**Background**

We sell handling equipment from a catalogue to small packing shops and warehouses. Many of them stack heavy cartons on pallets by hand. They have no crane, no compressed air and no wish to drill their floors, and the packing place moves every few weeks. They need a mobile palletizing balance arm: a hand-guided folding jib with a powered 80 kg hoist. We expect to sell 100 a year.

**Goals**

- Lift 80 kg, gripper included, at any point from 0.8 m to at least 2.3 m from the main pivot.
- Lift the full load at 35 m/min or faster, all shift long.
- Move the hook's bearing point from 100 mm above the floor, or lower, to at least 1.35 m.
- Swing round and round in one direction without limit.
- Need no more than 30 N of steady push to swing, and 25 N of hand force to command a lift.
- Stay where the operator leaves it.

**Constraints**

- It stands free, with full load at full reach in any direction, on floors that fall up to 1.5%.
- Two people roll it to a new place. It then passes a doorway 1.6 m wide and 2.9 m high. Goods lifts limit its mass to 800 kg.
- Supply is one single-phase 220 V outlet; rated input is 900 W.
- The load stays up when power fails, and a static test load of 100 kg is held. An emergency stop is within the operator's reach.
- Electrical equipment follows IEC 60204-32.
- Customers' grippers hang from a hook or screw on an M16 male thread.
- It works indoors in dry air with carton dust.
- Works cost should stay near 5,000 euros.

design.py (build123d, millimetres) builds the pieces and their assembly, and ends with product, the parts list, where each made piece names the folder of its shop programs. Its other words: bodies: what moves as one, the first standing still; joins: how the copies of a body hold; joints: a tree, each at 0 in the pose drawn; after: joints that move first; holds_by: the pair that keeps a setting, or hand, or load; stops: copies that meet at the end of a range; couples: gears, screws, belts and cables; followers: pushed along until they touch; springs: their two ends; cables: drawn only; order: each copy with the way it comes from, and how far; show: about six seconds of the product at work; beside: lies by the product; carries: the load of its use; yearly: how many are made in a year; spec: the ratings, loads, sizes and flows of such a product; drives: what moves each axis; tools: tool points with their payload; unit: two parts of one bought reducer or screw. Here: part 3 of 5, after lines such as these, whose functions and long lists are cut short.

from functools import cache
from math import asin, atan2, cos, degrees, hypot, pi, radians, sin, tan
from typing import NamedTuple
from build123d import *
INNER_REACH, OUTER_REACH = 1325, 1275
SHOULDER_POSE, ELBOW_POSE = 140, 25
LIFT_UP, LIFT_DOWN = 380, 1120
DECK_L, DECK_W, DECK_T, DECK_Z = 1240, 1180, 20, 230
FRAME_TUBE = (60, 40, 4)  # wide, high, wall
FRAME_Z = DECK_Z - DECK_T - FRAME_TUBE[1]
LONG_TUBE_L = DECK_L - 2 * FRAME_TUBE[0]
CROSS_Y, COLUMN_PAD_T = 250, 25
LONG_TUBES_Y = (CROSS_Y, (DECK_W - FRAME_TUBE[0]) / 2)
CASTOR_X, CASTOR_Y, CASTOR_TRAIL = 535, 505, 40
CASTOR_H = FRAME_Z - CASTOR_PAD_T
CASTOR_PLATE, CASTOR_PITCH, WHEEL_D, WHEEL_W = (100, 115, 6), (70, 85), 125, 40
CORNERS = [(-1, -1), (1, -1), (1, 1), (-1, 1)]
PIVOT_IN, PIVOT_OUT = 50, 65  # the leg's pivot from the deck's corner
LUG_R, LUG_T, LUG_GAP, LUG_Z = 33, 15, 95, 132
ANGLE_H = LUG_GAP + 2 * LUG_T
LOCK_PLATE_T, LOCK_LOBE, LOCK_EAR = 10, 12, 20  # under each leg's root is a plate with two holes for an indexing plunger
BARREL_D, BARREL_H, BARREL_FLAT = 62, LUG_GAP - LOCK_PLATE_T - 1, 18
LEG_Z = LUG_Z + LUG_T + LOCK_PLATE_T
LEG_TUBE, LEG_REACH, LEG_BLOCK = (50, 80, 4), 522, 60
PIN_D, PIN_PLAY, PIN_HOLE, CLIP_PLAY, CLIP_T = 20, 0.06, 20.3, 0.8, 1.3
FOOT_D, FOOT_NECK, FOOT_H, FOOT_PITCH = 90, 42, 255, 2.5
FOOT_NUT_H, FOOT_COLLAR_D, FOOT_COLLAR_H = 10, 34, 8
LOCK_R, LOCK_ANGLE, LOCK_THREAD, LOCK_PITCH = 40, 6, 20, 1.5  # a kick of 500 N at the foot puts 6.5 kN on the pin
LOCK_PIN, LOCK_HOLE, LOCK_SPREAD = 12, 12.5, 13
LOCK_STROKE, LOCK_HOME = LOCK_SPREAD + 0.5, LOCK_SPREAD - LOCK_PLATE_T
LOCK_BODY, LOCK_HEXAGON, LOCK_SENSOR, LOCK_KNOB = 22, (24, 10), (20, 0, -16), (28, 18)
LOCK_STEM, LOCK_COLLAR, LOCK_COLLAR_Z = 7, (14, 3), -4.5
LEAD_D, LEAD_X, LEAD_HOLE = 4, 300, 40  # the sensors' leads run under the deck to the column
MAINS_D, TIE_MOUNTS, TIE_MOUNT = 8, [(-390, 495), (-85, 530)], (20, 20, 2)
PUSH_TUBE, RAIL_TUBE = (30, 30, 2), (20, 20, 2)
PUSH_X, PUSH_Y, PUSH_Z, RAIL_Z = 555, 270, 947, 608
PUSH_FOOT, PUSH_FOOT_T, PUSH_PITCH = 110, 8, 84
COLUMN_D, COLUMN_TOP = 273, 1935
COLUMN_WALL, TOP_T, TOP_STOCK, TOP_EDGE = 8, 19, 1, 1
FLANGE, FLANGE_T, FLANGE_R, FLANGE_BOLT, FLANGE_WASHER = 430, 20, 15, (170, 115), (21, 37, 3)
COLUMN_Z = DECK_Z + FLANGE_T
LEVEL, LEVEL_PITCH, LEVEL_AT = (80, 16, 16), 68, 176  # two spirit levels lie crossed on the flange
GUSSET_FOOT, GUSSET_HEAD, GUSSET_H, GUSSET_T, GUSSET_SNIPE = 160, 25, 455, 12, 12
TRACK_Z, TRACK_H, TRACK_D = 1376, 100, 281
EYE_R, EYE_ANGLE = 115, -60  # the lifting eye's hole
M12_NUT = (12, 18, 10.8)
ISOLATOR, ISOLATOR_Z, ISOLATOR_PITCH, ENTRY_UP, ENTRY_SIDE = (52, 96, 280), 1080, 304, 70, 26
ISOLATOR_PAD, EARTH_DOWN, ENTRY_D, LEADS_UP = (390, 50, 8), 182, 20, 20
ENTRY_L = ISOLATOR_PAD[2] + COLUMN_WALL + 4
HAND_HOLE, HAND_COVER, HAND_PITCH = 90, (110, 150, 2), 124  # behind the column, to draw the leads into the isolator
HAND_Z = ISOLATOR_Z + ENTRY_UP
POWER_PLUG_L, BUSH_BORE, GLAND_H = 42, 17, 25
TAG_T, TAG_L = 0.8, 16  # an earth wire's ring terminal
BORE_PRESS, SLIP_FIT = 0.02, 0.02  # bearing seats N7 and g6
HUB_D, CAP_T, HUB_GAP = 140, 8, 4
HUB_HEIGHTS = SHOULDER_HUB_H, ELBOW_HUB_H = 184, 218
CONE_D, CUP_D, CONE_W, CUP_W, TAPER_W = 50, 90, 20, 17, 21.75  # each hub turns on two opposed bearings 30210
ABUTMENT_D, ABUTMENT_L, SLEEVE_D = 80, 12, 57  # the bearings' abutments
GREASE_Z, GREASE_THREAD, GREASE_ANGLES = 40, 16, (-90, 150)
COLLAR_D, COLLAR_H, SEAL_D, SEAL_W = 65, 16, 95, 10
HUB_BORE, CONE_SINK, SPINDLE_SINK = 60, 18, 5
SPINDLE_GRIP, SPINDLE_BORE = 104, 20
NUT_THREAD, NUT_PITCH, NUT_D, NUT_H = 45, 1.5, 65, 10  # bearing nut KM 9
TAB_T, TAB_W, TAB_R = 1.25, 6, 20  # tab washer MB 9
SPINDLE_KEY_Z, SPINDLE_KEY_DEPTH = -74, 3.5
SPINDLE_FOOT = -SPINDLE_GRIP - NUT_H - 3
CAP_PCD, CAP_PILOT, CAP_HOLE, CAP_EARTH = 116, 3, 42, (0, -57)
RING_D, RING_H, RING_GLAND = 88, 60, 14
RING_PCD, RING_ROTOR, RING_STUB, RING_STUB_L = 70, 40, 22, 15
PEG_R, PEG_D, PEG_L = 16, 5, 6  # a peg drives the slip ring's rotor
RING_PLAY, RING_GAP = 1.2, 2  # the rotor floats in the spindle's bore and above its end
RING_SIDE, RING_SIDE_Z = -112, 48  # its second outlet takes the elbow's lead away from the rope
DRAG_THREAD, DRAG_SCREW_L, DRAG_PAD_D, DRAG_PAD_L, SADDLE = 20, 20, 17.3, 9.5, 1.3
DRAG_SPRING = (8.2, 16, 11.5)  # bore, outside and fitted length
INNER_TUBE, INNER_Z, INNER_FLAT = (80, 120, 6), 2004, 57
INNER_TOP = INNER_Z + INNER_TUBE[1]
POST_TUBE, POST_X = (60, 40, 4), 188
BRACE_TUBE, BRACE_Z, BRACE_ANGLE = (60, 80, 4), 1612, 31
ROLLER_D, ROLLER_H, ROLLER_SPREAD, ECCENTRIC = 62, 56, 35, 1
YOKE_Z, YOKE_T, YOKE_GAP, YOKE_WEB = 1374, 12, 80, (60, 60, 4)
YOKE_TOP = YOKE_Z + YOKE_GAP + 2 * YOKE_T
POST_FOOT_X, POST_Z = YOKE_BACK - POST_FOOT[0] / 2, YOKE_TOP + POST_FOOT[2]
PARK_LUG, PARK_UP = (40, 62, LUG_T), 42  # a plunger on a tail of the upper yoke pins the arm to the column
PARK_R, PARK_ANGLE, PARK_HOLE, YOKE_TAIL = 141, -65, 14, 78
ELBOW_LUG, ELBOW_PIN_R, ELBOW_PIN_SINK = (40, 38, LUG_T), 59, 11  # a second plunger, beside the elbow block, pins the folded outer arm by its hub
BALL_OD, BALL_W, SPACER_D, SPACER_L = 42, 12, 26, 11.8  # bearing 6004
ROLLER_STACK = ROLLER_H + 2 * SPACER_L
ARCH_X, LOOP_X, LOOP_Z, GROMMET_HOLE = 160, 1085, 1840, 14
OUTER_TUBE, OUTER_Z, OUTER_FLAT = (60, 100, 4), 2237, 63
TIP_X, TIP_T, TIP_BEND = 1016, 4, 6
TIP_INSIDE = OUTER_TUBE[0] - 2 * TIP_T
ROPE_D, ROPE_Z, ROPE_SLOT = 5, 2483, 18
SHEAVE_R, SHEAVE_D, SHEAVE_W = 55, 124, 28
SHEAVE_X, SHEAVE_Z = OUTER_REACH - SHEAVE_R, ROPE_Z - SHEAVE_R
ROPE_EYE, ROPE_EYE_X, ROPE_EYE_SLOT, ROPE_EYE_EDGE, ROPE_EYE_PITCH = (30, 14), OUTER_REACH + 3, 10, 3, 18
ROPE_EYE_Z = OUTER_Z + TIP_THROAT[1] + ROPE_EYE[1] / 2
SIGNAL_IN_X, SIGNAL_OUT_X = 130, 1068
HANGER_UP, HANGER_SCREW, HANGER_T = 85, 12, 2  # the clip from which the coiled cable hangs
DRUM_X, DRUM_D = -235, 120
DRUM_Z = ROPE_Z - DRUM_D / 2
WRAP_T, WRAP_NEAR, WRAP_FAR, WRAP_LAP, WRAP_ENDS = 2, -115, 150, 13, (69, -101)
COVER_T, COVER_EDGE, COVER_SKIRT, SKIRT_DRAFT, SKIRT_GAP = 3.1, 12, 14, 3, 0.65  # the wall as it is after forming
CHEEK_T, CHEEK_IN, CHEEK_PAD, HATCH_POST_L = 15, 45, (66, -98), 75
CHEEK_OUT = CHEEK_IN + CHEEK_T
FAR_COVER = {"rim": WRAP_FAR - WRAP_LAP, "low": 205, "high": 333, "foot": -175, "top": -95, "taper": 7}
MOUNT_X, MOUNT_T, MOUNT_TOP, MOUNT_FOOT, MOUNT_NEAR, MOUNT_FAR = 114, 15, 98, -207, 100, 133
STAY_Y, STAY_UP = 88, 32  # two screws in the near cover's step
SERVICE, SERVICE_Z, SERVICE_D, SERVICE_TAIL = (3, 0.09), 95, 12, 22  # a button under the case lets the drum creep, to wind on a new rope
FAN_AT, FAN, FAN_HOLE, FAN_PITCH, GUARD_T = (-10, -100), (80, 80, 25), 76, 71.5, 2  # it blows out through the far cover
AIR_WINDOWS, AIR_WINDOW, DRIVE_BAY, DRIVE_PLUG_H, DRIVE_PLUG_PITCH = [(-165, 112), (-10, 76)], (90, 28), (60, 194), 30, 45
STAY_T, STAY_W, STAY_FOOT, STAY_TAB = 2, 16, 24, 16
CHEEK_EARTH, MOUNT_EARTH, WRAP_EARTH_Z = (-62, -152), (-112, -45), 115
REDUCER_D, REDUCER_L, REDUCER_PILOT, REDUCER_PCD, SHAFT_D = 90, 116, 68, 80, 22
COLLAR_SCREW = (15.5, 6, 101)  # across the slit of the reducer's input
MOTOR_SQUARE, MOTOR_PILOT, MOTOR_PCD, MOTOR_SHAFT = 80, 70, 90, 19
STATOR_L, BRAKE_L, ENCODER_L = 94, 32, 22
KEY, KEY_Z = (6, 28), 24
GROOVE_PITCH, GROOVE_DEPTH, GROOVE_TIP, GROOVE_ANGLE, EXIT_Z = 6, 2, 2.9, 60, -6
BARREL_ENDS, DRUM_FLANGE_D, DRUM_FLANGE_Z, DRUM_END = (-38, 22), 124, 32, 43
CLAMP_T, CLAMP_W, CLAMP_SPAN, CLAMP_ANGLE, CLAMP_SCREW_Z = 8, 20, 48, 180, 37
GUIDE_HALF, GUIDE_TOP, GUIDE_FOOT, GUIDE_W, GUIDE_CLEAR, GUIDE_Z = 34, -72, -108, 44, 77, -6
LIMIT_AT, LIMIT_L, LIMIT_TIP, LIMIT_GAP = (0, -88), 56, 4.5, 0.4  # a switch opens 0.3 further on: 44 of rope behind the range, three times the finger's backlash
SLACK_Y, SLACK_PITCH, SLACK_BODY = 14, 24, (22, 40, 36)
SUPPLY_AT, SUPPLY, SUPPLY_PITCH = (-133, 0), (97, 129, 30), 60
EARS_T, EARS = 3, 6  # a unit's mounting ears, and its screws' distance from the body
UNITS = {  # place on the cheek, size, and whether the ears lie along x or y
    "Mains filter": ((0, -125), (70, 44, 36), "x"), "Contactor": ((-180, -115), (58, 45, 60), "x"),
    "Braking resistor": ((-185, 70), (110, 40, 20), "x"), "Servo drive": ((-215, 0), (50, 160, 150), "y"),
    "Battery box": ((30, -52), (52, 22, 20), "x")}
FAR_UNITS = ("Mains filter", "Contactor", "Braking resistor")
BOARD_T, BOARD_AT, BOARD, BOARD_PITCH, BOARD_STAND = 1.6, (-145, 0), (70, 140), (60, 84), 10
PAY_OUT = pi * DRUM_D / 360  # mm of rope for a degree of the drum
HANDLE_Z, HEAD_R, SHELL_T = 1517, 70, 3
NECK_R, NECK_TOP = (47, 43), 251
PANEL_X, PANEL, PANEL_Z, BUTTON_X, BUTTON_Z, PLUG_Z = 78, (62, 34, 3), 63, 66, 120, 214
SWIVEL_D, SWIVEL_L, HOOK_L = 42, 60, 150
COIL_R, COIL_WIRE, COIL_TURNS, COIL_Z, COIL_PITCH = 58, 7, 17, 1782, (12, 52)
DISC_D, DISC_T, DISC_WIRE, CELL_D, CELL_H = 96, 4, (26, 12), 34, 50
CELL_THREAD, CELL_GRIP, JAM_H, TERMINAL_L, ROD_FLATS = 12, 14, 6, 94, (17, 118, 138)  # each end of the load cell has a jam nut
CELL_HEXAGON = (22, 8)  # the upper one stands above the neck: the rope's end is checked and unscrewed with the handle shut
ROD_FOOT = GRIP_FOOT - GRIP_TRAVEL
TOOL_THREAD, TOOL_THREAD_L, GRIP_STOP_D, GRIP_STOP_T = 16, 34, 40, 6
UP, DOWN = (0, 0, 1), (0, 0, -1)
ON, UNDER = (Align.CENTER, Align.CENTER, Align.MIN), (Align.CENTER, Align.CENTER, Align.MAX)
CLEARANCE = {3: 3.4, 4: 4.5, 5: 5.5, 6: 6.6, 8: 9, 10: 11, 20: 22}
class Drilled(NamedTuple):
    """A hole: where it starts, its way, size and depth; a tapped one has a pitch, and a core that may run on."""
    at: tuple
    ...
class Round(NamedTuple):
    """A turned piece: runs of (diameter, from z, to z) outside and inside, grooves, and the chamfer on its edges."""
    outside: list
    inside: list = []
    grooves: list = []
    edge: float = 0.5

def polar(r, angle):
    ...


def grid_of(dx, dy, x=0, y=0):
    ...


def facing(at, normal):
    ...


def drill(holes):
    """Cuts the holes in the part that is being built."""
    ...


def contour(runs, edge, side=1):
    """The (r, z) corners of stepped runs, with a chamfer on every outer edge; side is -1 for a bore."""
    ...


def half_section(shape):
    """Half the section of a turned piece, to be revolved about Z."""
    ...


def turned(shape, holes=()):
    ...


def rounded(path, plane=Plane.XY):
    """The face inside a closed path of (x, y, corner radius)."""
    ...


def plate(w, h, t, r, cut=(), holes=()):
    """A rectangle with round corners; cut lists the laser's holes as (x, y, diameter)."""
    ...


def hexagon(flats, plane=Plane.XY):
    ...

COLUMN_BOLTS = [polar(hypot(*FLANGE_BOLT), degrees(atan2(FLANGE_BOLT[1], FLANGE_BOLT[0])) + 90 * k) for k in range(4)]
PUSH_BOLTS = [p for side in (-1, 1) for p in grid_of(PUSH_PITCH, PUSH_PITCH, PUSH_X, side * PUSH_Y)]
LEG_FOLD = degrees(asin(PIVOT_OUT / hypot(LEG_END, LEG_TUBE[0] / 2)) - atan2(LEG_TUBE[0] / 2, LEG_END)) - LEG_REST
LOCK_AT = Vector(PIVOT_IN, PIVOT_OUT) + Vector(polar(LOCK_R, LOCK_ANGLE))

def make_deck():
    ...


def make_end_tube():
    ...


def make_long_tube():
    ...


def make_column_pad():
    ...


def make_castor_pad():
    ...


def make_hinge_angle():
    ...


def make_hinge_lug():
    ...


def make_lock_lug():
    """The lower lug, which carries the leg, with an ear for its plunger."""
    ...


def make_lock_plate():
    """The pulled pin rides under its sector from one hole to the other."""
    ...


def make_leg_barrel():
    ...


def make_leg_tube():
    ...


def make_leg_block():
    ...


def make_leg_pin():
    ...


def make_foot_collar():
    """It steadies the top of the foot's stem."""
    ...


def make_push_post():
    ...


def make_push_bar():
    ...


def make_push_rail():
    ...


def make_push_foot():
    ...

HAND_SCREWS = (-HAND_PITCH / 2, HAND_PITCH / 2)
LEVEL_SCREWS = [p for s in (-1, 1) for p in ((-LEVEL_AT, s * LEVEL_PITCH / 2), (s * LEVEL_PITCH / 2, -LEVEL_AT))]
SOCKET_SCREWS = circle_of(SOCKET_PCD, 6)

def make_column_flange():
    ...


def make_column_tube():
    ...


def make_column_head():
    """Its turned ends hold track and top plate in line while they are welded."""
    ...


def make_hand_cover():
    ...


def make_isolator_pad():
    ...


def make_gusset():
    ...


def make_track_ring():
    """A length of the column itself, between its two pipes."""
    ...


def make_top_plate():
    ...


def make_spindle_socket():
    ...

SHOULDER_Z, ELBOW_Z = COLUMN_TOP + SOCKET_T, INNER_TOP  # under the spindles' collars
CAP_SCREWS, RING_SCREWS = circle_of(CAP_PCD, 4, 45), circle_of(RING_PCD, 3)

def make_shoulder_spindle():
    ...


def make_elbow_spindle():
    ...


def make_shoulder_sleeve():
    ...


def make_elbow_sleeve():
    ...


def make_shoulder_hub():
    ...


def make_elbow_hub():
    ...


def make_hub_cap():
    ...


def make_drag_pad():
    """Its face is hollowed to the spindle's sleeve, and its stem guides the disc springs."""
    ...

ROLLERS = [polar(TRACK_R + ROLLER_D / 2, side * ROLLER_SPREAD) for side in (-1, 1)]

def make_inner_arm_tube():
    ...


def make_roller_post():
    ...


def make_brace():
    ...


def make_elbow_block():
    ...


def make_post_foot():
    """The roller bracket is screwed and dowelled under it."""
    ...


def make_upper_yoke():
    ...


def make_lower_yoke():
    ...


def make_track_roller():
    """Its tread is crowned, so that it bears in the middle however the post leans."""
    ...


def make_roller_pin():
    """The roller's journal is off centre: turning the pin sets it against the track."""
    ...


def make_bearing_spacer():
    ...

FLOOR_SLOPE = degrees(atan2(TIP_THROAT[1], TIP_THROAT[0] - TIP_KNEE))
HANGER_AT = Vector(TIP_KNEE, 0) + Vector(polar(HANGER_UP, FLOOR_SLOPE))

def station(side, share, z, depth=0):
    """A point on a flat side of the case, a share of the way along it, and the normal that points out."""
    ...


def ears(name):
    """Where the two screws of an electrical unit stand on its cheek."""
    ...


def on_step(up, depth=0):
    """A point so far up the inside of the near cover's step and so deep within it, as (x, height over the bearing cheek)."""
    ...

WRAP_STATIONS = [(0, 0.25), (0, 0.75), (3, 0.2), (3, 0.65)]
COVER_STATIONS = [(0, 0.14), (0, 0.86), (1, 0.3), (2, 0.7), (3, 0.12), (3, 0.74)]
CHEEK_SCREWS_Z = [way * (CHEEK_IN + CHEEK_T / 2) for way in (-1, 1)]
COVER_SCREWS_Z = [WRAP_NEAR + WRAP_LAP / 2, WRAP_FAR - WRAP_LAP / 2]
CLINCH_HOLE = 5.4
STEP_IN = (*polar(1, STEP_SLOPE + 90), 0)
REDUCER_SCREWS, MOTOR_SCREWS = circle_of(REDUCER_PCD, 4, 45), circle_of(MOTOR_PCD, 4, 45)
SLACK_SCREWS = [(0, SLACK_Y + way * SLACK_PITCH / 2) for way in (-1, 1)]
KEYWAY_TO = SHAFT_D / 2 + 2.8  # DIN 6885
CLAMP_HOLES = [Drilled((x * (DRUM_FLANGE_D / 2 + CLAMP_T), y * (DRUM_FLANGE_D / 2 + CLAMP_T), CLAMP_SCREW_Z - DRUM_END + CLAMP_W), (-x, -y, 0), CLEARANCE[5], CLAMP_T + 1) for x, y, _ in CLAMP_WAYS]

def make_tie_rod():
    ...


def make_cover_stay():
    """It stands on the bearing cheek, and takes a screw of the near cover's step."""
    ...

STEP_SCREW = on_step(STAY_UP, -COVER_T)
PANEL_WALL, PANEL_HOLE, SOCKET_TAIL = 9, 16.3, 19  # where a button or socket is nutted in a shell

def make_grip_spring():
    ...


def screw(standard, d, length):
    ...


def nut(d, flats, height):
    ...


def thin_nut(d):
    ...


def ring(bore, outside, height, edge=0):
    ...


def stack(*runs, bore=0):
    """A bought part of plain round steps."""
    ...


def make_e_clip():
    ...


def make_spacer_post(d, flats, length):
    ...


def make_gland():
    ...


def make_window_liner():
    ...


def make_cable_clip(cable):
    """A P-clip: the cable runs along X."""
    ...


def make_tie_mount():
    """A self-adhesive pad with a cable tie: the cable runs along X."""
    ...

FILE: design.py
def make_plunger_body(sensor=True):
    """z = 0 on the face that meets the lug; the sensor's lead leaves along +X."""
    with BuildPart() as part:
        revolve(half_section(Round([(LOCK_THREAD, -LOCK_BODY, LUG_T - 0.5)])), Axis.Z)
        extrude(hexagon(LOCK_HEXAGON[0]), -LOCK_HEXAGON[1])
        if sensor:
            with Locations(LOCK_SENSOR):
                Box(12, 8, 10, align=(Align.MAX, Align.CENTER, Align.CENTER))
        Hole(LOCK_STEM / 2 + 0.1, LOCK_BODY)
        drill([Drilled((0, 0, LOCK_COLLAR_Z), UP, LOCK_PIN + 0.06, LOCK_BODY), Drilled((0, 0, LOCK_COLLAR_Z - LOCK_STROKE), UP, LOCK_COLLAR[0] + 0.4, LOCK_STROKE + LOCK_COLLAR[1])])
    return part.part


def make_plunger_pin():
    """Right out, with its knob and the collar on which the spring presses."""
    shank = LOCK_COLLAR_Z + LOCK_COLLAR[1]
    return turned(Round([(LOCK_KNOB[0], -LOCK_BODY - LOCK_KNOB[1], -LOCK_BODY), (LOCK_STEM, -LOCK_BODY, LOCK_COLLAR_Z), (LOCK_COLLAR[0], LOCK_COLLAR_Z, shank), (LOCK_PIN, shank, LUG_T + LOCK_SPREAD)]))


def make_earth_tag():
    """A toothed ring terminal that bites into masked metal; its wire leaves along +X."""
    with BuildPart() as part:
        with BuildSketch():
            Circle(4.5)
            Rectangle(TAG_L, 3, align=(Align.MIN, Align.CENTER))
            Circle(2.15, mode=Mode.SUBTRACT)
        extrude(amount=TAG_T)
        with Locations(facing((TAG_L, 0, 2.4), (1, 0, 0))):
            Cylinder(2.2, 8, align=UNDER)
    return part.part


def make_bearing_cone():
    with BuildPart() as part:
        with BuildSketch(Plane.XZ):
            Polygon((CONE_D / 2, 1), (CONE_D / 2 + 1, 0), (35, 0), (35, 2), (41.6, 2), (36.9, CONE_W), (CONE_D / 2, CONE_W), align=None)
        revolve(axis=Axis.Z)
    return part.part


def make_bearing_cup():
    with BuildPart() as part:
        with BuildSketch(Plane.XZ):
            Polygon((40.92, TAPER_W - CUP_W), (CUP_D / 2, TAPER_W - CUP_W), (CUP_D / 2, TAPER_W - 1), (CUP_D / 2 - 1, TAPER_W), (36.48, TAPER_W), align=None)
        revolve(axis=Axis.Z)
    return part.part


def make_locknut():
    with BuildPart() as part:
        revolve(half_section(Round([(NUT_D, 0, NUT_H)], [(NUT_THREAD, 0, NUT_H)])), Axis.Z)
        with PolarLocations(NUT_D / 2, 4):
            Box(5, 6, NUT_H, align=ON, mode=Mode.SUBTRACT)
    return part.part


def make_tab_washer():
    """Its inner tab lies in the spindle's slot, and one outer tab is bent into the nut's."""
    with BuildPart() as part:
        with BuildSketch():
            Circle(28)
            with PolarLocations(31, 12, 30, 330):
                Rectangle(7, 5)
            with Locations((28.7, 0)):
                Rectangle(5.4, 5)
            Circle(NUT_THREAD / 2 + 0.1, mode=Mode.SUBTRACT)
            with Locations((TAB_R, 0)):
                Rectangle(4, TAB_W - 0.2, align=(Align.MIN, Align.CENTER))
        extrude(amount=TAB_T)
        with Locations((31.4, 0, 0)):
            Box(TAB_T, 5, 5, align=(Align.MAX, Align.CENTER, Align.MIN))
    return part.part


def make_grease_nipple():
    """Button head, DIN 3404."""
    with BuildPart() as part:
        revolve(half_section(Round([(GREASE_THREAD, -7, 0), (12, 0, 10), (22, 10, 14)], edge=1)), Axis.Z)
        extrude(hexagon(22), 7)
    return part.part


def make_slip_ring_housing():
    with BuildPart() as part:
        revolve(half_section(Round([(RING_D, 0, RING_H), (18, RING_H, RING_H + RING_GLAND)], [(RING_ROTOR + 0.1, 0, 45.1), (9, 45.1, RING_H + RING_GLAND)], edge=2)), Axis.Z)
        with Locations(facing((*polar(RING_D / 2 + RING_GLAND, RING_SIDE), RING_SIDE_Z), (*polar(1, RING_SIDE), 0))):
            Cylinder(9, RING_GLAND + 2, align=UNDER)
        drill([Drilled((*p, 0), UP, 4, 12) for p in RING_SCREWS])
    return part.part


def make_slip_ring_rotor():
    """It is fed from below: its stub ends in the pins of an M12 inlet."""
    shoulder, foot = -CAP_T - SPINDLE_SINK + RING_GAP, -CAP_T - SPINDLE_SINK - RING_STUB_L
    with BuildPart() as part:
        revolve(half_section(Round([(12, foot - 12, foot), (RING_STUB - RING_PLAY, foot, shoulder), (RING_ROTOR, shoulder, 45)])), Axis.Z)
        drill([Drilled((0, 0, foot - 12), UP, 8.4, 8)])
        with Locations((-PEG_R, 0, shoulder)):
            Cylinder((PEG_D - RING_PLAY) / 2, RING_GAP + PEG_L, align=UNDER)
    return part.part


def make_castor_plate():
    with BuildPart() as part:
        add(Pos(0, 0, CASTOR_H - CASTOR_PLATE[2]) * plate(*CASTOR_PLATE, 10, [(*p, CLEARANCE[10]) for p in grid_of(*CASTOR_PITCH)]))
        with Locations((0, 0, CASTOR_H - CASTOR_PLATE[2])):
            Cylinder(34, 7, align=UNDER)
            Cylinder(9, 17, align=UNDER)
    return part.part


def make_castor_fork():
    crown = CASTOR_H - CASTOR_PLATE[2] - 7
    with BuildPart() as part:
        with BuildSketch(Plane.XZ):
            Polygon((-27, crown - 4), (-CASTOR_TRAIL - 15, WHEEL_D / 2), (-CASTOR_TRAIL + 10, WHEEL_D / 2 - 11), (27, crown - 30), (27, crown - 4), align=None)
            with Locations((-CASTOR_TRAIL, WHEEL_D / 2)):
                Circle(16)
        extrude(amount=WHEEL_W / 2 + 6, both=True)
        Box(WHEEL_D + 50, WHEEL_W + 4, crown, align=ON, mode=Mode.SUBTRACT)
        with Locations((0, 0, crown)):
            Cylinder(39, 12, align=UNDER)
            Hole(9.05, 12)
        with BuildSketch(Plane.XZ):  # the pedal that locks wheel and swivel
            Polygon((28, crown - 10), (38, crown - 10), (95, crown - 33), (95, crown - 26), (42, crown - 4), (28, crown - 4), align=None)
        extrude(amount=WHEEL_W / 2, both=True)
        with Locations(facing((-CASTOR_TRAIL, 0, WHEEL_D / 2), (0, 1, 0))):
            Cylinder(6, WHEEL_W + 12)
        for side in (-1, 1):
            extrude(hexagon(18, Plane((-CASTOR_TRAIL, side * (WHEEL_W / 2 + 6), WHEEL_D / 2), z_dir=(0, side, 0))), 7)
    return part.part


def make_castor_wheel():
    r, w = WHEEL_D / 2, WHEEL_W / 2
    half = [(6.05, w + 1.8, 0), (18, w + 1.8, 0), (22, 9, 3), (r - 18, 9, 3), (r - 15, w, 0), (r, w, 8)]
    with BuildPart() as part:
        revolve(rounded([(x, -z, c) for x, z, c in half] + half[::-1], Plane.XZ), Axis.Z)
    return part.part


def make_screw_foot():
    with BuildPart() as part:
        revolve(rounded([(0, 0, 0), (FOOT_D / 2, 0, 1), (FOOT_D / 2, 7, 2), (16, 20, 6), (10, 28, 0), (10, FOOT_H - 1, 0), (9, FOOT_H, 0), (0, FOOT_H, 0)], Plane.XZ), Axis.Z)
        extrude(hexagon(24, Plane.XY.offset(FOOT_NECK)), -12)
        extrude(hexagon(10, Plane.XY.offset(FOOT_H)), -10, mode=Mode.SUBTRACT)
    return part.part


def make_spirit_level():
    """Its vial lies along X, and can be tilted in its block."""
    length, wide, high = LEVEL
    with BuildPart() as part:
        add(plate(length, wide, EARS_T, 4, [(way * LEVEL_PITCH / 2, 0, CLEARANCE[4]) for way in (-1, 1)]))
        Box(length - 28, wide, high, align=ON)
        with Locations(facing((0, 0, high), (1, 0, 0))):
            Cylinder(5, length - 40)
    return part.part


def make_isolator():
    """Its back lies on z = 0, its length along X; two glands reach into the column."""
    deep, wide, high = ISOLATOR
    with BuildPart() as part:
        add(plate(ISOLATOR_PITCH + 18, 24, EARS_T, 6, [(way * ISOLATOR_PITCH / 2, 0, CLEARANCE[6]) for way in (-1, 1)]))
        with BuildSketch():
            RectangleRounded(high, wide, 10)
        extrude(amount=deep)
        fillet(part.faces().sort_by(Axis.Z)[-1].edges(), 4)
        with Locations(facing((high / 2, ENTRY_SIDE, deep / 2 + 4), (1, 0, 0))):
            Cylinder(10, 20, align=ON)
        with Locations((-ENTRY_UP, 0, 0), (-LEADS_UP, 0, 0)):
            Cylinder(ENTRY_D / 2 - 0.5, ENTRY_L, align=UNDER)
    return part.part


def make_isolator_knob():
    with BuildPart() as part:
        Cylinder(22, 8, align=ON)
        with BuildSketch():
            SlotOverall(48, 12)
        extrude(amount=24)
    return part.part


def make_mains_plug():
    with BuildPart() as part:
        with BuildSketch():
            add(rounded([(0, -6, 0), (24, -18, 6), (42, -18, 3), (42, 18, 3), (24, 18, 6), (0, 6, 0)]))
        extrude(amount=26)
        with Locations((42, -8, 8), (42, 8, 8), (42, 0, 20)):
            Box(18, 1.5, 6.4, align=(Align.MIN, Align.CENTER, Align.CENTER))
    return part.part


def make_reducer_case():
    """z = 0 on the face that meets the cheek."""
    with BuildPart() as part:
        revolve(half_section(Round([(REDUCER_PILOT, -5, 0), (REDUCER_D, 0, REDUCER_L - 30)])), Axis.Z)
        with BuildSketch(Plane.XY.offset(REDUCER_L)):
            RectangleRounded(REDUCER_D, REDUCER_D, 10)
        extrude(amount=-32)
        with BuildSketch(Plane.XZ):
            Polygon((0, -5), *contour([(30.1, -5, 18), (64.1, 18, 72), (36.1, 72, 90), (52, 90, REDUCER_L - 4), (MOTOR_PILOT, REDUCER_L - 4, REDUCER_L)], 0), (0, REDUCER_L), align=None)
        revolve(axis=Axis.Z, mode=Mode.SUBTRACT)
        drill([Drilled((*p, 0), UP, 6, 14) for p in REDUCER_SCREWS] + [Drilled((*p, REDUCER_L), DOWN, 5, 14) for p in MOTOR_SCREWS] + [Drilled(COLLAR_SCREW, (0, 1, 0), 10, REDUCER_D / 2)])
    return part.part


def make_reducer_input():
    """A slit collar that clamps the motor's shaft."""
    with BuildPart() as part:
        revolve(half_section(Round([(36, 72.1, 91), (44, 91, REDUCER_L - 5)], [(MOTOR_SHAFT, 72.1, REDUCER_L - 5)])), Axis.Z)
        with Locations((0, 0, 72)):
            Box(30, 1.5, 40, align=(Align.MIN, Align.CENTER, Align.MIN), mode=Mode.SUBTRACT)
        drill([Drilled(COLLAR_SCREW, (0, 1, 0), 9.5, 20), Drilled(COLLAR_SCREW, (0, -1, 0), CLEARANCE[5], COLLAR_SCREW[1]), Drilled(COLLAR_SCREW, (0, -1, 0), 5, 26)])
    return part.part


def make_reducer_output():
    with BuildPart() as part:
        revolve(half_section(Round([(SHAFT_D - SLIP_FIT, -55, DRUM_END - CHEEK_OUT), (30, DRUM_END - CHEEK_OUT, 18.1), (64, 18.1, 71.9)])), Axis.Z)
        with BuildSketch(Plane.YZ.offset(KEYWAY_TO - 0.3 - KEY[0])), Locations((0, KEY_Z - CHEEK_OUT)):
            SlotOverall(KEY[1], KEY[0], rotation=90)
        extrude(amount=KEY[0], mode=Mode.SUBTRACT)
    return part.part


def make_key():
    with BuildPart() as part:
        with BuildSketch(Plane.YZ):
            SlotOverall(KEY[1], KEY[0], rotation=90)
        extrude(amount=KEY[0])
    return part.part


def motor_body(z0, length, bore, plug):
    """A length of the servo motor's eight-sided case, with a socket on the side y = plug."""
    with BuildPart() as part:
        with BuildSketch(Plane.XY.offset(z0)):
            RegularPolygon(MOTOR_SQUARE / 2 - 1, 8, major_radius=False, rotation=22.5)
        extrude(amount=length)
        with Locations((0, plug * (MOTOR_SQUARE / 2 + 3), z0 + length - 12)):
            Box(22, 12, 18)
        Hole(bore / 2, z0 + length + 1)
    return part.part


def make_motor_stator():
    with BuildPart() as part:
        add(motor_body(0, STATOR_L, 12.1, -1))
        add(plate(MOTOR_SQUARE, MOTOR_SQUARE, 8, 5, [(*p, CLEARANCE[5]) for p in MOTOR_SCREWS]))
        Cylinder(MOTOR_PILOT / 2, 3, align=UNDER)
        Hole(MOTOR_SHAFT / 2 + 0.05, 14)
        drill([Drilled((0, 0, 13.9), UP, 45, 68.2)])
    return part.part


def make_electrical_unit(name):
    """A boxed unit on two ears; the drive and the resistor have cooling fins."""
    (x, y), (w, h, deep), way = UNITS[name]
    with BuildPart() as part:
        add(plate(*((w + 4 * EARS, 16) if way == "x" else (16, h + 4 * EARS)), EARS_T, 3, [(px - x, py - y, CLEARANCE[4]) for px, py in ears(name)]))
        Box(w, h, deep, align=ON)
        if name == "Servo drive":
            with Locations((w / 2, 0, deep / 2)), GridLocations(0, 12, 1, 12):
                Box(16, 7, deep - 20, mode=Mode.SUBTRACT)
            with Locations((0, 0, deep)), GridLocations(0, DRIVE_PLUG_PITCH, 1, 3):
                Box(16, 34, DRIVE_PLUG_H, align=ON)  # its sockets, with their plugs in
        elif name == "Braking resistor":
            with Locations((0, 0, deep)), GridLocations(0, 12, 1, 2):
                Box(w, 4, 6, mode=Mode.SUBTRACT)
    return part.part


def make_power_supply():
    with BuildPart() as part:
        Box(*SUPPLY, align=UNDER)
        drill([Drilled((0, way * SUPPLY_PITCH / 2, 0), DOWN, 3, 7) for way in (-1, 1)])
    return part.part


def make_fan():
    """Its outlet lies on z = 0."""
    with BuildPart() as part:
        add(Pos(0, 0, -FAN[2]) * plate(*FAN, 4, [(0, 0, FAN_HOLE)] + [(*p, CLEARANCE[4]) for p in grid_of(FAN_PITCH, FAN_PITCH)]))
        Cylinder(16, FAN[2] - 2, align=UNDER)
        with PolarLocations(0, 2, 45, 180):
            Box(FAN_HOLE + 2, 4, 2, align=UNDER)
        with PolarLocations(25, 7), Locations(Pos(0, 0, -FAN[2] / 2 - 1) * Rot(40, 0, 0)):
            Box(22, 20, 1.5)
    return part.part


def make_fan_guard():
    with BuildPart() as part:
        with BuildSketch():
            for d in range(FAN_HOLE + 4, 10, -14):
                Circle(d / 2)
                Circle(d / 2 - GUARD_T, mode=Mode.SUBTRACT)
            for angle in (-45, 45):
                Rectangle(hypot(FAN_PITCH, FAN_PITCH), GUARD_T, rotation=angle)
            with GridLocations(FAN_PITCH, FAN_PITCH, 2, 2):
                Circle(4.2)
                Circle(CLEARANCE[4] / 2, mode=Mode.SUBTRACT)
        extrude(amount=GUARD_T)
    return part.part

def make_slack_switch():
    """Its foot lies on the mount plate at x = 0; the roller rides under the rope."""
    roller = (-26, DRUM_D / 2 - ROPE_D / 2 - 6 - SLACK_Y)
    with BuildPart() as part:
        Box(*SLACK_BODY, align=(Align.MAX, Align.CENTER, Align.CENTER))
        with BuildSketch(Plane.XY.offset(SLACK_BODY[2] / 2 - 2)):
            Polygon((-18, 10), (-10, 14), (roller[0] + 3, roller[1] + 2), (roller[0] - 3, roller[1] - 2), align=None)
        extrude(amount=2)
        with Locations(roller):
            Cylinder(6, SLACK_BODY[2])
        drill([Drilled((0, y - SLACK_Y, 0), (-1, 0, 0), 4, 12) for _, y in SLACK_SCREWS])
    return part.part


def make_stop_button():
    with BuildPart() as part:
        revolve(rounded([(0, -32, 0), (8, -32, 0), (8, 0, 0), (11, 0, 0), (11, 3, 0), (7, 3, 0), (7, 7, 0), (13, 7, 1), (13, 15, 5), (0, 15, 0)], Plane.XZ), Axis.Z)
    return part.part


def make_signal_socket():
    """M12, IEC 61076-2-101, with an M16 x 1.5 tail."""
    with BuildPart() as part:
        Cylinder(8, SOCKET_TAIL, align=UNDER)
        extrude(hexagon(19), 3)
        Cylinder(6, 12, align=ON)
        with Locations((0, 0, 12)):
            Hole(4.2, 8)
    return part.part


def make_signal_plug():
    """An angled M12 plug; its lead leaves along +X."""
    with BuildPart() as part:
        revolve(half_section(Round([(15, 3.5, 15), (13, 15, 28)], edge=1)), Axis.Z)
        with Locations(facing((0, 0, 21), (1, 0, 0))):
            Cylinder(5, 22, align=ON)
        drill([Drilled((0, 0, 3.5), UP, 12, 8.5)])
    return part.part


def make_power_plug():
    """A straight M12 plug with shrouded female contacts, moulded on the live lead."""
    return turned(Round([(16, 3.5, 15), (13, 15, POWER_PLUG_L)], edge=1), [Drilled((0, 0, 3.5), UP, 12, 8.5)])


def make_socket_cap():
    return turned(Round([(15, 3.5, 14)], edge=1), [Drilled((0, 0, 3.5), UP, 12, 8.5)])


def make_display_panel():
    with BuildPart() as part:
        add(plate(*PANEL, 3.8))
        Box(32, 14, 8, align=UNDER)
        with Locations((0, 0, PANEL[2])):
            Box(28, 16, 1, mode=Mode.SUBTRACT)
            with GridLocations(44, 13, 2, 2):
                Box(10, 9, 1.5, align=ON)
    return part.part


def make_load_cell():
    with BuildPart() as part:
        revolve(half_section(Round([(CELL_D, CELL_HEXAGON[1], CELL_H - CELL_HEXAGON[1])])), Axis.Z)
        extrude(hexagon(CELL_HEXAGON[0]), CELL_H)
        drill([Drilled((0, 0, 0), UP, CELL_THREAD, 17), Drilled((0, 0, CELL_H), DOWN, CELL_THREAD, 17)])
    return part.part


def make_rope_terminal():
    with BuildPart() as part:
        revolve(half_section(Round([(CELL_THREAD, -CELL_GRIP, JAM_H + 3), (11, JAM_H + 3, TERMINAL_L)], edge=0)), Axis.Z)
        extrude(hexagon(17, Plane.XY.offset(JAM_H + 3)), 10)
    return part.part


def make_hook_swivel():
    with BuildPart() as part:
        revolve(rounded([(0, 0, 0), (13, 0, 0), (SWIVEL_D / 2, -10, 6), (SWIVEL_D / 2, -SWIVEL_L + 14, 20), (16, -SWIVEL_L, 0), (0, -SWIVEL_L, 0)], Plane.XZ), Axis.Z)
        drill([Drilled((0, 0, 0), DOWN, 16, 24), Drilled((0, 0, -SWIVEL_L), UP, 16.1, 28)])
        with Locations((0, 0, -SWIVEL_L + 18)):
            Cylinder(14, 10, align=ON, mode=Mode.SUBTRACT)
    return part.part


def make_hook():
    """A forged hook with an eye under its shank and a sprung latch; z = 0 under the swivel."""
    bowl = HOOK_L - 38
    with BuildPart() as part:
        revolve(half_section(Round([(16, -14, 18.05), (27.8, 18.05, 27.5)])), Axis.Z)
        with Locations(facing((0, 0, -30), (0, 1, 0))):
            Torus(15, 8)
        spine = [(0, -44, 7), (4, -62, 9), (20, -84, 10.5), (27, -bowl, 11.5), (18, -bowl - 20, 12), (0, -bowl - 26, 12), (-19, -bowl - 18, 10), (-27, -bowl + 2, 7.5), (-31, -bowl + 20, 4)]
        path = Edge.make_spline([(0, y, z) for y, z, _ in spine])
        sections = []
        for y, z, r in spine:
            with BuildSketch(Plane((0, y, z), (1, 0, 0), path.tangent_at((0, y, z))), mode=Mode.PRIVATE) as section:
                Ellipse(0.85 * r, r)
            sections.append(section.sketch)
        loft(sections)
        with BuildSketch(Plane.YZ):
            Polygon((0, -56), (2, -58), (-28, -bowl + 15), (-30, -bowl + 17), align=None)
        extrude(amount=2.5, both=True)
    return part.part


def coil_point(turns):
    """Along the coiled cable: it hangs closer toward its foot."""
    return (*polar(COIL_R, 360 * turns), COIL_PITCH[0] * turns + (COIL_PITCH[1] - COIL_PITCH[0]) * turns ** 2 / (2 * COIL_TURNS))


def make_coiled_cable():
    path = Edge.make_spline([coil_point(k / 8) for k in range(8 * COIL_TURNS + 1)])
    with BuildPart() as part:
        with BuildSketch(Plane(path @ 0, z_dir=path % 0)):
            Circle(COIL_WIRE / 2)
        sweep(path=path, is_frenet=True)
    return part.part


# ================================================================ where things stand
WORLD = Location()
INNER = Rot(0, 0, SHOULDER_POSE)
ELBOW = INNER * Pos(INNER_REACH, 0, 0)
OUTER = ELBOW * Rot(0, 0, ELBOW_POSE)
HOIST = OUTER * Pos(DRUM_X, 0, DRUM_Z) * Rot(90, 0, 0)
MOUNT = HOIST * Pos(MOUNT_X, 0, 0) * Rot(0, 90, 0)
MOTOR = HOIST * Pos(0, 0, CHEEK_OUT + REDUCER_L)
CONTROL = HOIST * Pos(*BOARD_AT, -CHEEK_OUT - BOARD_STAND) * Rot(0, 180, 0)
HANDLE = OUTER * Pos(OUTER_REACH, 0, HANDLE_Z)
AXLE = OUTER * Pos(SHEAVE_X, 0, SHEAVE_Z) * Rot(-90, 0, 0)
EYE = OUTER * Pos(ROPE_EYE_X, -TIP_INSIDE / 2, ROPE_EYE_Z)
HANGER = OUTER * Pos(TIP_X + HANGER_AT.X, 0, OUTER_Z + HANGER_AT.Y) * Rot(0, -FLOOR_SLOPE, 0) * Rot(180, 0, 0)
SWITCH_BOX = Pos(COLUMN_D / 2 + ISOLATOR_PAD[2], 0, ISOLATOR_Z) * Rot(0, 90, 0)
FLIP = Rot(180, 0, 0)

PIVOTS = [Pos(sx * (DECK_L / 2 - PIVOT_IN), sy * (DECK_W / 2 + PIVOT_OUT), 0) for sx, sy in CORNERS]
LEGS = [pivot * Rot(0, 0, 90 + 90 * sx + sx * sy * LEG_FOLD) for pivot, (sx, sy) in zip(PIVOTS, CORNERS)]
LOCKS = [Pos(sx * (DECK_L / 2 - LOCK_AT.X), sy * (DECK_W / 2 + LOCK_AT.Y), LUG_Z) * Rot(0, 0, 90 + 90 * sx) for sx, sy in CORNERS]
LEAD_CLIPS = [Pos(sx * (LEAD_X - HANGER_SCREW), sy * y, FRAME_Z) * Rot(0, 0, 90 * sx) * FLIP for sx, sy in CORNERS for y in LONG_TUBES_Y]
CASTORS = [Pos(sx * CASTOR_X, sy * CASTOR_Y, 0) for sx, sy in CORNERS]
SPINDLES = [Pos(0, 0, SHOULDER_Z), ELBOW * Pos(0, 0, ELBOW_Z)]
HUBS = [INNER * Pos(0, 0, SHOULDER_Z + HUB_GAP), OUTER * Pos(0, 0, ELBOW_Z + HUB_GAP)]
HUB_TOPS = [place * Pos(0, 0, h) for place, h in zip(HUBS, HUB_HEIGHTS)]
TAPERS = [place for foot, top in zip(SPINDLES, HUB_TOPS) for place in (foot * Pos(0, 0, COLLAR_H), top * Pos(0, 0, -CONE_SINK) * FLIP)]
NUT_SEATS = [place * end for place, h in zip(SPINDLES, HUB_HEIGHTS) for end in (Pos(0, 0, -SPINDLE_GRIP) * FLIP, Pos(0, 0, HUB_GAP + h - CONE_SINK))]
DRAGS = [place * Pos(0, -SLEEVE_D / 2, h / 2) * Rot(90, 0, 0) for place, h in zip(HUBS, HUB_HEIGHTS)]
NIPPLES = [place * Rot(0, 0, angle) * Pos(HUB_D / 2, 0, GREASE_Z) * Rot(0, 90, 0) for place, angle in zip(HUBS, GREASE_ANGLES)]
POWER_PLUGS = [top * Pos(0, 0, -SPINDLE_SINK - RING_STUB_L) * FLIP for top in HUB_TOPS]
ARM_GLANDS = [INNER * Pos(ARCH_X, 0, INNER_TOP), INNER * Pos(LOOP_X, 0, INNER_Z) * FLIP]
PARK = INNER * Rot(0, 0, PARK_ANGLE) * Location(Plane((PARK_R + LUG_T, 0, YOKE_TOP + PARK_UP), (0, -1, 0), (-1, 0, 0)))
BLANK = Pos(*polar(EYE_R, EYE_ANGLE), COLUMN_TOP)
LEVELS = [Pos(-LEVEL_AT, 0, COLUMN_Z) * Rot(0, 0, 90), Pos(0, -LEVEL_AT, COLUMN_Z)]
ELBOW_PIN = ELBOW * Pos(0, ELBOW_PIN_R, INNER_TOP - LUG_T)
WHEELS = [INNER * Pos(*p, YOKE_Z + YOKE_T + ROLLER_STACK / 2) for p in ROLLERS] + [AXLE]  # the middles of the rollers and the sheave
WHEEL_WIDTHS = (ROLLER_H, ROLLER_H, SHEAVE_W)
BALLS = [place * Pos(0, 0, z) for place, w in zip(WHEELS, WHEEL_WIDTHS) for z in (-w / 2, w / 2 - BALL_W)]
GUIDE_TRAVEL = [-LIFT_UP / PAY_OUT * GROOVE_PITCH / 360, LIFT_DOWN / PAY_OUT * GROOVE_PITCH / 360]
LIMITS = [HOIST * facing((*LIMIT_AT, GUIDE_Z + z + way * (GUIDE_W / 2 + LIMIT_GAP)), (0, 0, way)) for z, way in zip(GUIDE_TRAVEL, (-1, 1))]
SOCKETS = [OUTER * Pos(SIGNAL_OUT_X, 0, OUTER_Z) * FLIP, HANDLE * Pos(NECK_R[0] - 1, 0, PLUG_Z) * Rot(0, 90, 180), HANDLE * facing((0, BUTTON_X, BUTTON_Z), (0, 1, 0))]
BUTTON = HANDLE * facing((BUTTON_X, 0, BUTTON_Z), (1, 0, 0))
WRAP_SCREWS = [HOIST * facing(*station(*s, z)) for z in CHEEK_SCREWS_Z for s in WRAP_STATIONS]
WRAP_NUTS = [HOIST * facing(*station(*s, z, WRAP_T)) * FLIP for z in COVER_SCREWS_Z for s in COVER_STATIONS]
COVER_WASHERS = [HOIST * facing(*station(*s, z)) for z in COVER_SCREWS_Z for s in COVER_STATIONS]
SKIRT_OUT = COVER_T + SKIRT_GAP + (COVER_SKIRT - WRAP_LAP / 2 + 3.4) * tan(radians(SKIRT_DRAFT))  # under the rim of a screw's head
COVER_SCREWS = [HOIST * facing(*station(*s, z, -SKIRT_OUT)) for z in COVER_SCREWS_Z for s in COVER_STATIONS]
STAYS = [HOIST * Pos(0, way * STAY_Y, -CHEEK_OUT) * Rot(-90, 0, 0) for way in (-1, 1)]
STAY_NUTS = [place * facing(on_step(STAY_UP, STAY_T), STEP_IN) for place in STAYS]
COVER_SCREWS += [place * facing(STEP_SCREW, -Vector(STEP_IN)) for place in STAYS]
SERVICE_PLACE = HOIST * facing(*station(*SERVICE, SERVICE_Z))
FAN_PLACE = HOIST * Pos(*FAN_AT, FAR_COVER["high"] - COVER_T)
CLAMP = HOIST * Pos(0, 0, DRUM_END - CLAMP_W) * Rot(0, 0, CLAMP_ANGLE)
CLAMP_SCREWS = [CLAMP * facing(hole.at, -Vector(hole.along)) for hole in CLAMP_HOLES]
EARTHS = [SWITCH_BOX * Pos(EARTH_DOWN, 0, 0) * Rot(0, 0, -90), *(top * Pos(*CAP_EARTH, CAP_T) for top in HUB_TOPS),  # column, both arms, hoist frame, mount plate and wrap
          HOIST * Pos(*CHEEK_EARTH, CHEEK_OUT) * Rot(0, 0, 90), MOUNT * Pos(*MOUNT_EARTH, 0) * FLIP * Rot(0, 0, 90),
          HOIST * Location(Plane(station(*COVER_STATIONS[-1], WRAP_EARTH_Z, WRAP_T)[0], (-1, 0, 0), (0, 1, 0)))]
HOOK_Z = ROD_FOOT - GRIP_STOP_T - TOOL_THREAD / 2 - SWIVEL_L
PLUG_PLACE = Pos(-1190, 850, 0) * Rot(0, 0, 185)
COIL = OUTER * Pos(OUTER_REACH - 8, 0, COIL_Z)


def corner(sx, sy, z, height):
    """The place of a hinge piece at a corner of the deck: the other hand is the same piece turned over."""
    over = sx * sy > 0
    return Pos(sx * DECK_L / 2, sy * DECK_W / 2, z + height * over) * Rot(0, 0, 90 + 90 * sx) * Rot(180 * over, 0, 0)


def on_cheek(x, y, far, lift=0):
    """On the outer face of the motor cheek (far) or the bearing cheek."""
    return HOIST * Pos(x, y, (CHEEK_OUT + lift) * (1 if far else -1)) * Rot(0, 0 if far else 180, 0)


def on_unit(name, x, y, lift=0):
    """On the face that carries an electrical unit; the drive stands inside the motor cheek, and reaches through the other."""
    return HOIST * Pos(x, y, CHEEK_IN - lift) * Rot(0, 180, 0) if name == "Servo drive" else on_cheek(x, y, name in FAR_UNITS, lift)


if __name__ == "__main__":
    long_tube, castor_pad, hinge_angle, hinge_lug = make_long_tube(), make_castor_pad(), make_hinge_angle(), make_hinge_lug()
    end_tube, leg_barrel, leg_tube, leg_block, leg_pin = make_end_tube(), make_leg_barrel(), make_leg_tube(), make_leg_block(), make_leg_pin()
    castor_plate, castor_fork, castor_wheel, screw_foot, e_clip = make_castor_plate(), make_castor_fork(), make_castor_wheel(), make_screw_foot(), make_e_clip()
    push_post, push_foot, gusset, tie_rod = make_push_post(), make_push_foot(), make_gusset(), make_tie_rod()
    lock_lug, lock_plate, foot_collar, plunger_body, plunger_pin = make_lock_lug(), make_lock_plate(), make_foot_collar(), make_plunger_body(), make_plunger_pin()
    liner, earth_tag, lead_clip, tie_mount, cover_stay = make_window_liner(), make_earth_tag(), make_cable_clip(LEAD_D), make_tie_mount(), make_cover_stay()
    tab_washer, key, nipple, power_plug = make_tab_washer(), make_key(), make_grease_nipple(), make_power_plug()
    cone, cup, locknut, hub_cap, drag_pad, drag_spring = make_bearing_cone(), make_bearing_cup(), make_locknut(), make_hub_cap(), make_drag_pad(), ring(*DRAG_SPRING)
    ring_housing, ring_rotor, roller, roller_pin, spacer = make_slip_ring_housing(), make_slip_ring_rotor(), make_track_roller(), make_roller_pin(), make_bearing_spacer()
    grommet, clinch_nut, limit_switch = stack((GROMMET_HOLE, -7, 0), (20, 0, 3), bore=9), stack((CLINCH_HOLE, -0.9, 0), (7.9, 0, 2), bore=4), stack((6, 0, LIMIT_TIP), (12, LIMIT_TIP, LIMIT_L))
    board_post, hatch_post, gland = make_spacer_post(3, 5.5, BOARD_STAND), make_spacer_post(4, 8, HATCH_POST_L), make_gland()
    socket, plug, grip_spring = make_signal_socket(), make_signal_plug(), make_grip_spring()
    assembly = Compound(children=[
        Pos(0, 0, DECK_Z - DECK_T) * make_deck(),  # Deck-1
        *[Pos(side * (DECK_L - FRAME_TUBE[0]) / 2, -DECK_W / 2, FRAME_Z + FRAME_TUBE[1] / 2) * Rot(0, 0, 90) * end_tube for side in (-1, 1)],  # End tube
        *[Rot(0, 0, 90 - 90 * side) * Pos(-LONG_TUBE_L / 2, y, FRAME_Z + FRAME_TUBE[1] / 2) * long_tube for y in LONG_TUBES_Y for side in (-1, 1)],  # Long tube
        Pos(0, 0, DECK_Z - DECK_T - COLUMN_PAD_T) * make_column_pad(),  # Column pad-1
        *[place * Pos(0, 0, CASTOR_H) * castor_pad for place in CASTORS],  # Castor pad
        *[corner(*c, LUG_Z, ANGLE_H) * hinge_angle for c in CORNERS],  # Hinge angle
        *[corner(*c, LUG_Z + LUG_T + LUG_GAP, LUG_T) * hinge_lug for c in CORNERS],  # Hinge lug
        *[corner(*c, LUG_Z, LUG_T) * lock_lug for c in CORNERS],  # Lock lug
        *[place * castor_plate for place in CASTORS],  # Castor plate
        *[place * castor_fork for place in CASTORS],  # Castor fork
        *[place * Pos(-CASTOR_TRAIL, 0, WHEEL_D / 2) * Rot(90, 0, 0) * castor_wheel for place in CASTORS],  # Castor wheel
        *[place * Pos(*p, CASTOR_H - CASTOR_PLATE[2]) * FLIP * screw("ISO4017", 10, 16) for place in CASTORS for p in grid_of(*CASTOR_PITCH)],  # Castor bolt
        *[place * plunger_body for place in LOCKS],  # Plunger body
        *[place * Pos(0, 0, -LOCK_HOME) * plunger_pin for place in LOCKS],  # Plunger pin
        *[place * lead_clip for place in LEAD_CLIPS],  # Lead clip
        *[place * Pos(0, HANGER_SCREW, HANGER_T) * screw("ISO7380", 4, 6) for place in LEAD_CLIPS],  # Clip screw
        *[Pos(*p, DECK_Z) * tie_mount for p in TIE_MOUNTS],  # Tie mount
        *[place * Pos(0, 0, LEG_Z) * leg_barrel for place in LEGS],  # Leg barrel
        *[place * Pos(0, 0, LEG_Z) * (FLIP if sx * sy > 0 else Pos(0, 0, -LOCK_PLATE_T)) * lock_plate for place, (sx, sy) in zip(LEGS, CORNERS)],  # Lock plate
        *[place * Pos(BARREL_FLAT, 0, LEG_Z + LEG_TUBE[1] / 2) * leg_tube for place in LEGS],  # Leg tube
        *[place * Pos(LEG_REACH - LEG_BLOCK / 2, 0, LEG_Z + LEG_TUBE[1] / 2) * leg_block for place in LEGS],  # Leg block
        *[place * Pos(0, 0, LUG_Z + ANGLE_H) * leg_pin for place in PIVOTS],  # Leg pin
        *[place * Pos(0, 0, LUG_Z - CLIP_PLAY - CLIP_T) * e_clip for place in PIVOTS],  # E-clip
        *[place * Pos(LEG_REACH, 0, 0) * screw_foot for place in LEGS],  # Screw foot
        *[place * Pos(LEG_REACH, 0, LEG_Z - FOOT_NUT_H) * thin_nut(20) for place in LEGS],  # Foot nut
        *[place * Pos(LEG_REACH, 0, LEG_Z + LEG_TUBE[1]) * foot_collar for place in LEGS],  # Foot collar
        *[Pos(PUSH_X, side * PUSH_Y, DECK_Z) * push_foot for side in (-1, 1)],  # Push foot
        *[Pos(PUSH_X, side * PUSH_Y, DECK_Z + PUSH_FOOT_T) * Rot(0, 0, 90 * side) * Rot(0, -90, 0) * push_post for side in (-1, 1)],  # Push post
        Pos(PUSH_X, -PUSH_Y, PUSH_Z) * Rot(0, 0, 90) * make_push_bar(),  # Push bar-1
        Pos(PUSH_X, PUSH_TUBE[0] / 2 - PUSH_Y, RAIL_Z) * Rot(0, 0, 90) * make_push_rail(),  # Push rail-1
        *[Pos(*p, DECK_Z + PUSH_FOOT_T) * screw("ISO4017", 8, 25) for p in PUSH_BOLTS],  # Push bolt

        Pos(0, 0, DECK_Z) * make_column_flange(),  # Column flange-1
        Pos(0, 0, COLUMN_Z) * make_column_tube(),  # Column tube-1
        *[Rot(0, 0, 45 + 90 * k) * Pos(COLUMN_D / 2, GUSSET_T / 2, COLUMN_Z) * Rot(90, 0, 0) * gusset for k in range(4)],  # Gusset
        Pos(0, 0, TRACK_Z) * make_track_ring(),  # Track ring-1
        Pos(0, 0, TRACK_Z + TRACK_H) * make_column_head(),  # Column head-1
        Pos(0, 0, COLUMN_TOP - TOP_T) * make_top_plate(),  # Top plate-1
        Pos(0, 0, HAND_Z) * make_hand_cover(),  # Hand cover-1
        *[facing((0, COLUMN_D / 2 + HAND_COVER[2], HAND_Z + z), (0, 1, 0)) * screw("ISO7380", 5, 10) for z in HAND_SCREWS],  # Cover screw
        *[Pos(*p, COLUMN_Z) * ring(*FLANGE_WASHER) for p in COLUMN_BOLTS],  # Column washer
        *[Pos(*p, COLUMN_Z + FLANGE_WASHER[2]) * screw("ISO4762", 20, 70) for p in COLUMN_BOLTS],  # Column bolt
        BLANK * nut(*M12_NUT),  # Blanking nut-1
        BLANK * Pos(0, 0, M12_NUT[2]) * screw("ISO4762", 12, 30),  # Blanking screw-1
        *[place * make_spirit_level() for place in LEVELS],  # Spirit level
        *[Pos(*p, COLUMN_Z + EARS_T) * screw("ISO7380", 4, 10) for p in LEVEL_SCREWS],  # Level screw
        SWITCH_BOX * Pos(0, 0, -ISOLATOR_PAD[2]) * make_isolator_pad(),  # Isolator pad-1
        SWITCH_BOX * make_isolator(),  # Isolator-1
        SWITCH_BOX * Pos(-ENTRY_UP, 0, ISOLATOR[0]) * make_isolator_knob(),  # Isolator knob-1
        *[SWITCH_BOX * Pos(way * ISOLATOR_PITCH / 2, 0, EARS_T) * screw("ISO4762", 6, 10) for way in (-1, 1)],  # Isolator screw
        PLUG_PLACE * make_mains_plug(),  # Mains plug-1
        Pos(0, 0, COLUMN_TOP) * make_spindle_socket(),  # Spindle socket-1
        *[Pos(*p, SHOULDER_Z) * screw("ISO10642", 10, 30) for p in SOCKET_SCREWS],  # Socket screw

        SPINDLES[0] * make_shoulder_spindle(),  # Shoulder spindle-1
        SPINDLES[1] * make_elbow_spindle(),  # Elbow spindle-1
        HUBS[0] * make_shoulder_hub(),  # Shoulder hub-1
        HUBS[1] * make_elbow_hub(),  # Elbow hub-1
        TAPERS[0] * Pos(0, 0, CONE_W) * make_shoulder_sleeve(),  # Shoulder sleeve-1
        TAPERS[2] * Pos(0, 0, CONE_W) * make_elbow_sleeve(),  # Elbow sleeve-1
        *[place * cone for place in TAPERS],  # Bearing cone
        *[place * cup for place in TAPERS],  # Bearing cup
        *[place * ring(COLLAR_D, SEAL_D, SEAL_W, 1) for place in HUBS],  # Hub seal
        *[place * nipple for place in NIPPLES],  # Grease nipple
        *[place * tab_washer for place in NUT_SEATS],  # Tab washer
        *[place * Pos(0, 0, TAB_T) * locknut for place in NUT_SEATS],  # Locknut
        *[place * Pos(CONE_D / 2 - SPINDLE_KEY_DEPTH, 0, SPINDLE_KEY_Z) * key for place in SPINDLES],  # Spindle key
        *[place * stack((26, -2, 0), (SPINDLE_BORE, 0, 10), bore=BUSH_BORE) for place in (*(p * Pos(0, 0, SPINDLE_FOOT) for p in SPINDLES), Pos(0, 0, DECK_Z - DECK_T - COLUMN_PAD_T))],  # Spindle bush
        *[place * drag_pad for place in DRAGS],  # Drag pad
        *[place * Pos(0, 0, DRAG_PAD_L) * drag_spring for place in DRAGS],  # Drag spring
        *[place * Pos(0, 0, DRAG_PAD_L + DRAG_SPRING[2] + DRAG_SCREW_L) * screw("ISO4026", DRAG_THREAD, DRAG_SCREW_L) for place in DRAGS],  # Drag screw
        *[place * hub_cap for place in HUB_TOPS],  # Hub cap
        *[place * Pos(*p, CAP_T) * screw("ISO10642", 6, 16) for place in HUB_TOPS for p in CAP_SCREWS],  # Cap screw
        *[place * Pos(0, 0, CAP_T) * ring_housing for place in HUB_TOPS],  # Slip ring housing
        *[place * Pos(0, 0, HUB_GAP + h + CAP_T) * ring_rotor for place, h in zip(SPINDLES, HUB_HEIGHTS)],  # Slip ring rotor
        *[place * Pos(*p, -CAP_PILOT) * FLIP * screw("ISO10642", 4, 20) for place in HUB_TOPS for p in RING_SCREWS],  # Flush screw

        INNER * Pos(INNER_FLAT, 0, INNER_Z + INNER_TUBE[1] / 2) * make_inner_arm_tube(),  # Inner arm tube-1
        ELBOW * Pos(0, 0, INNER_Z + INNER_TUBE[1] / 2) * make_elbow_block(),  # Elbow block-1
        INNER * Pos(POST_X, 0, POST_Z) * Rot(0, -90, 0) * make_roller_post(),  # Roller post-1
        INNER * Pos(POST_FOOT_X, 0, YOKE_TOP) * make_post_foot(),  # Post foot-1
        INNER * Pos(POST_X + POST_TUBE[1] / 2, 0, BRACE_Z) * Rot(0, -BRACE_ANGLE, 0) * make_brace(),  # Brace-1
        INNER * Pos(0, 0, YOKE_Z + YOKE_T + YOKE_GAP) * make_upper_yoke(),  # Upper yoke-1
        INNER * Pos(0, 0, YOKE_Z) * make_lower_yoke(),  # Lower yoke-1
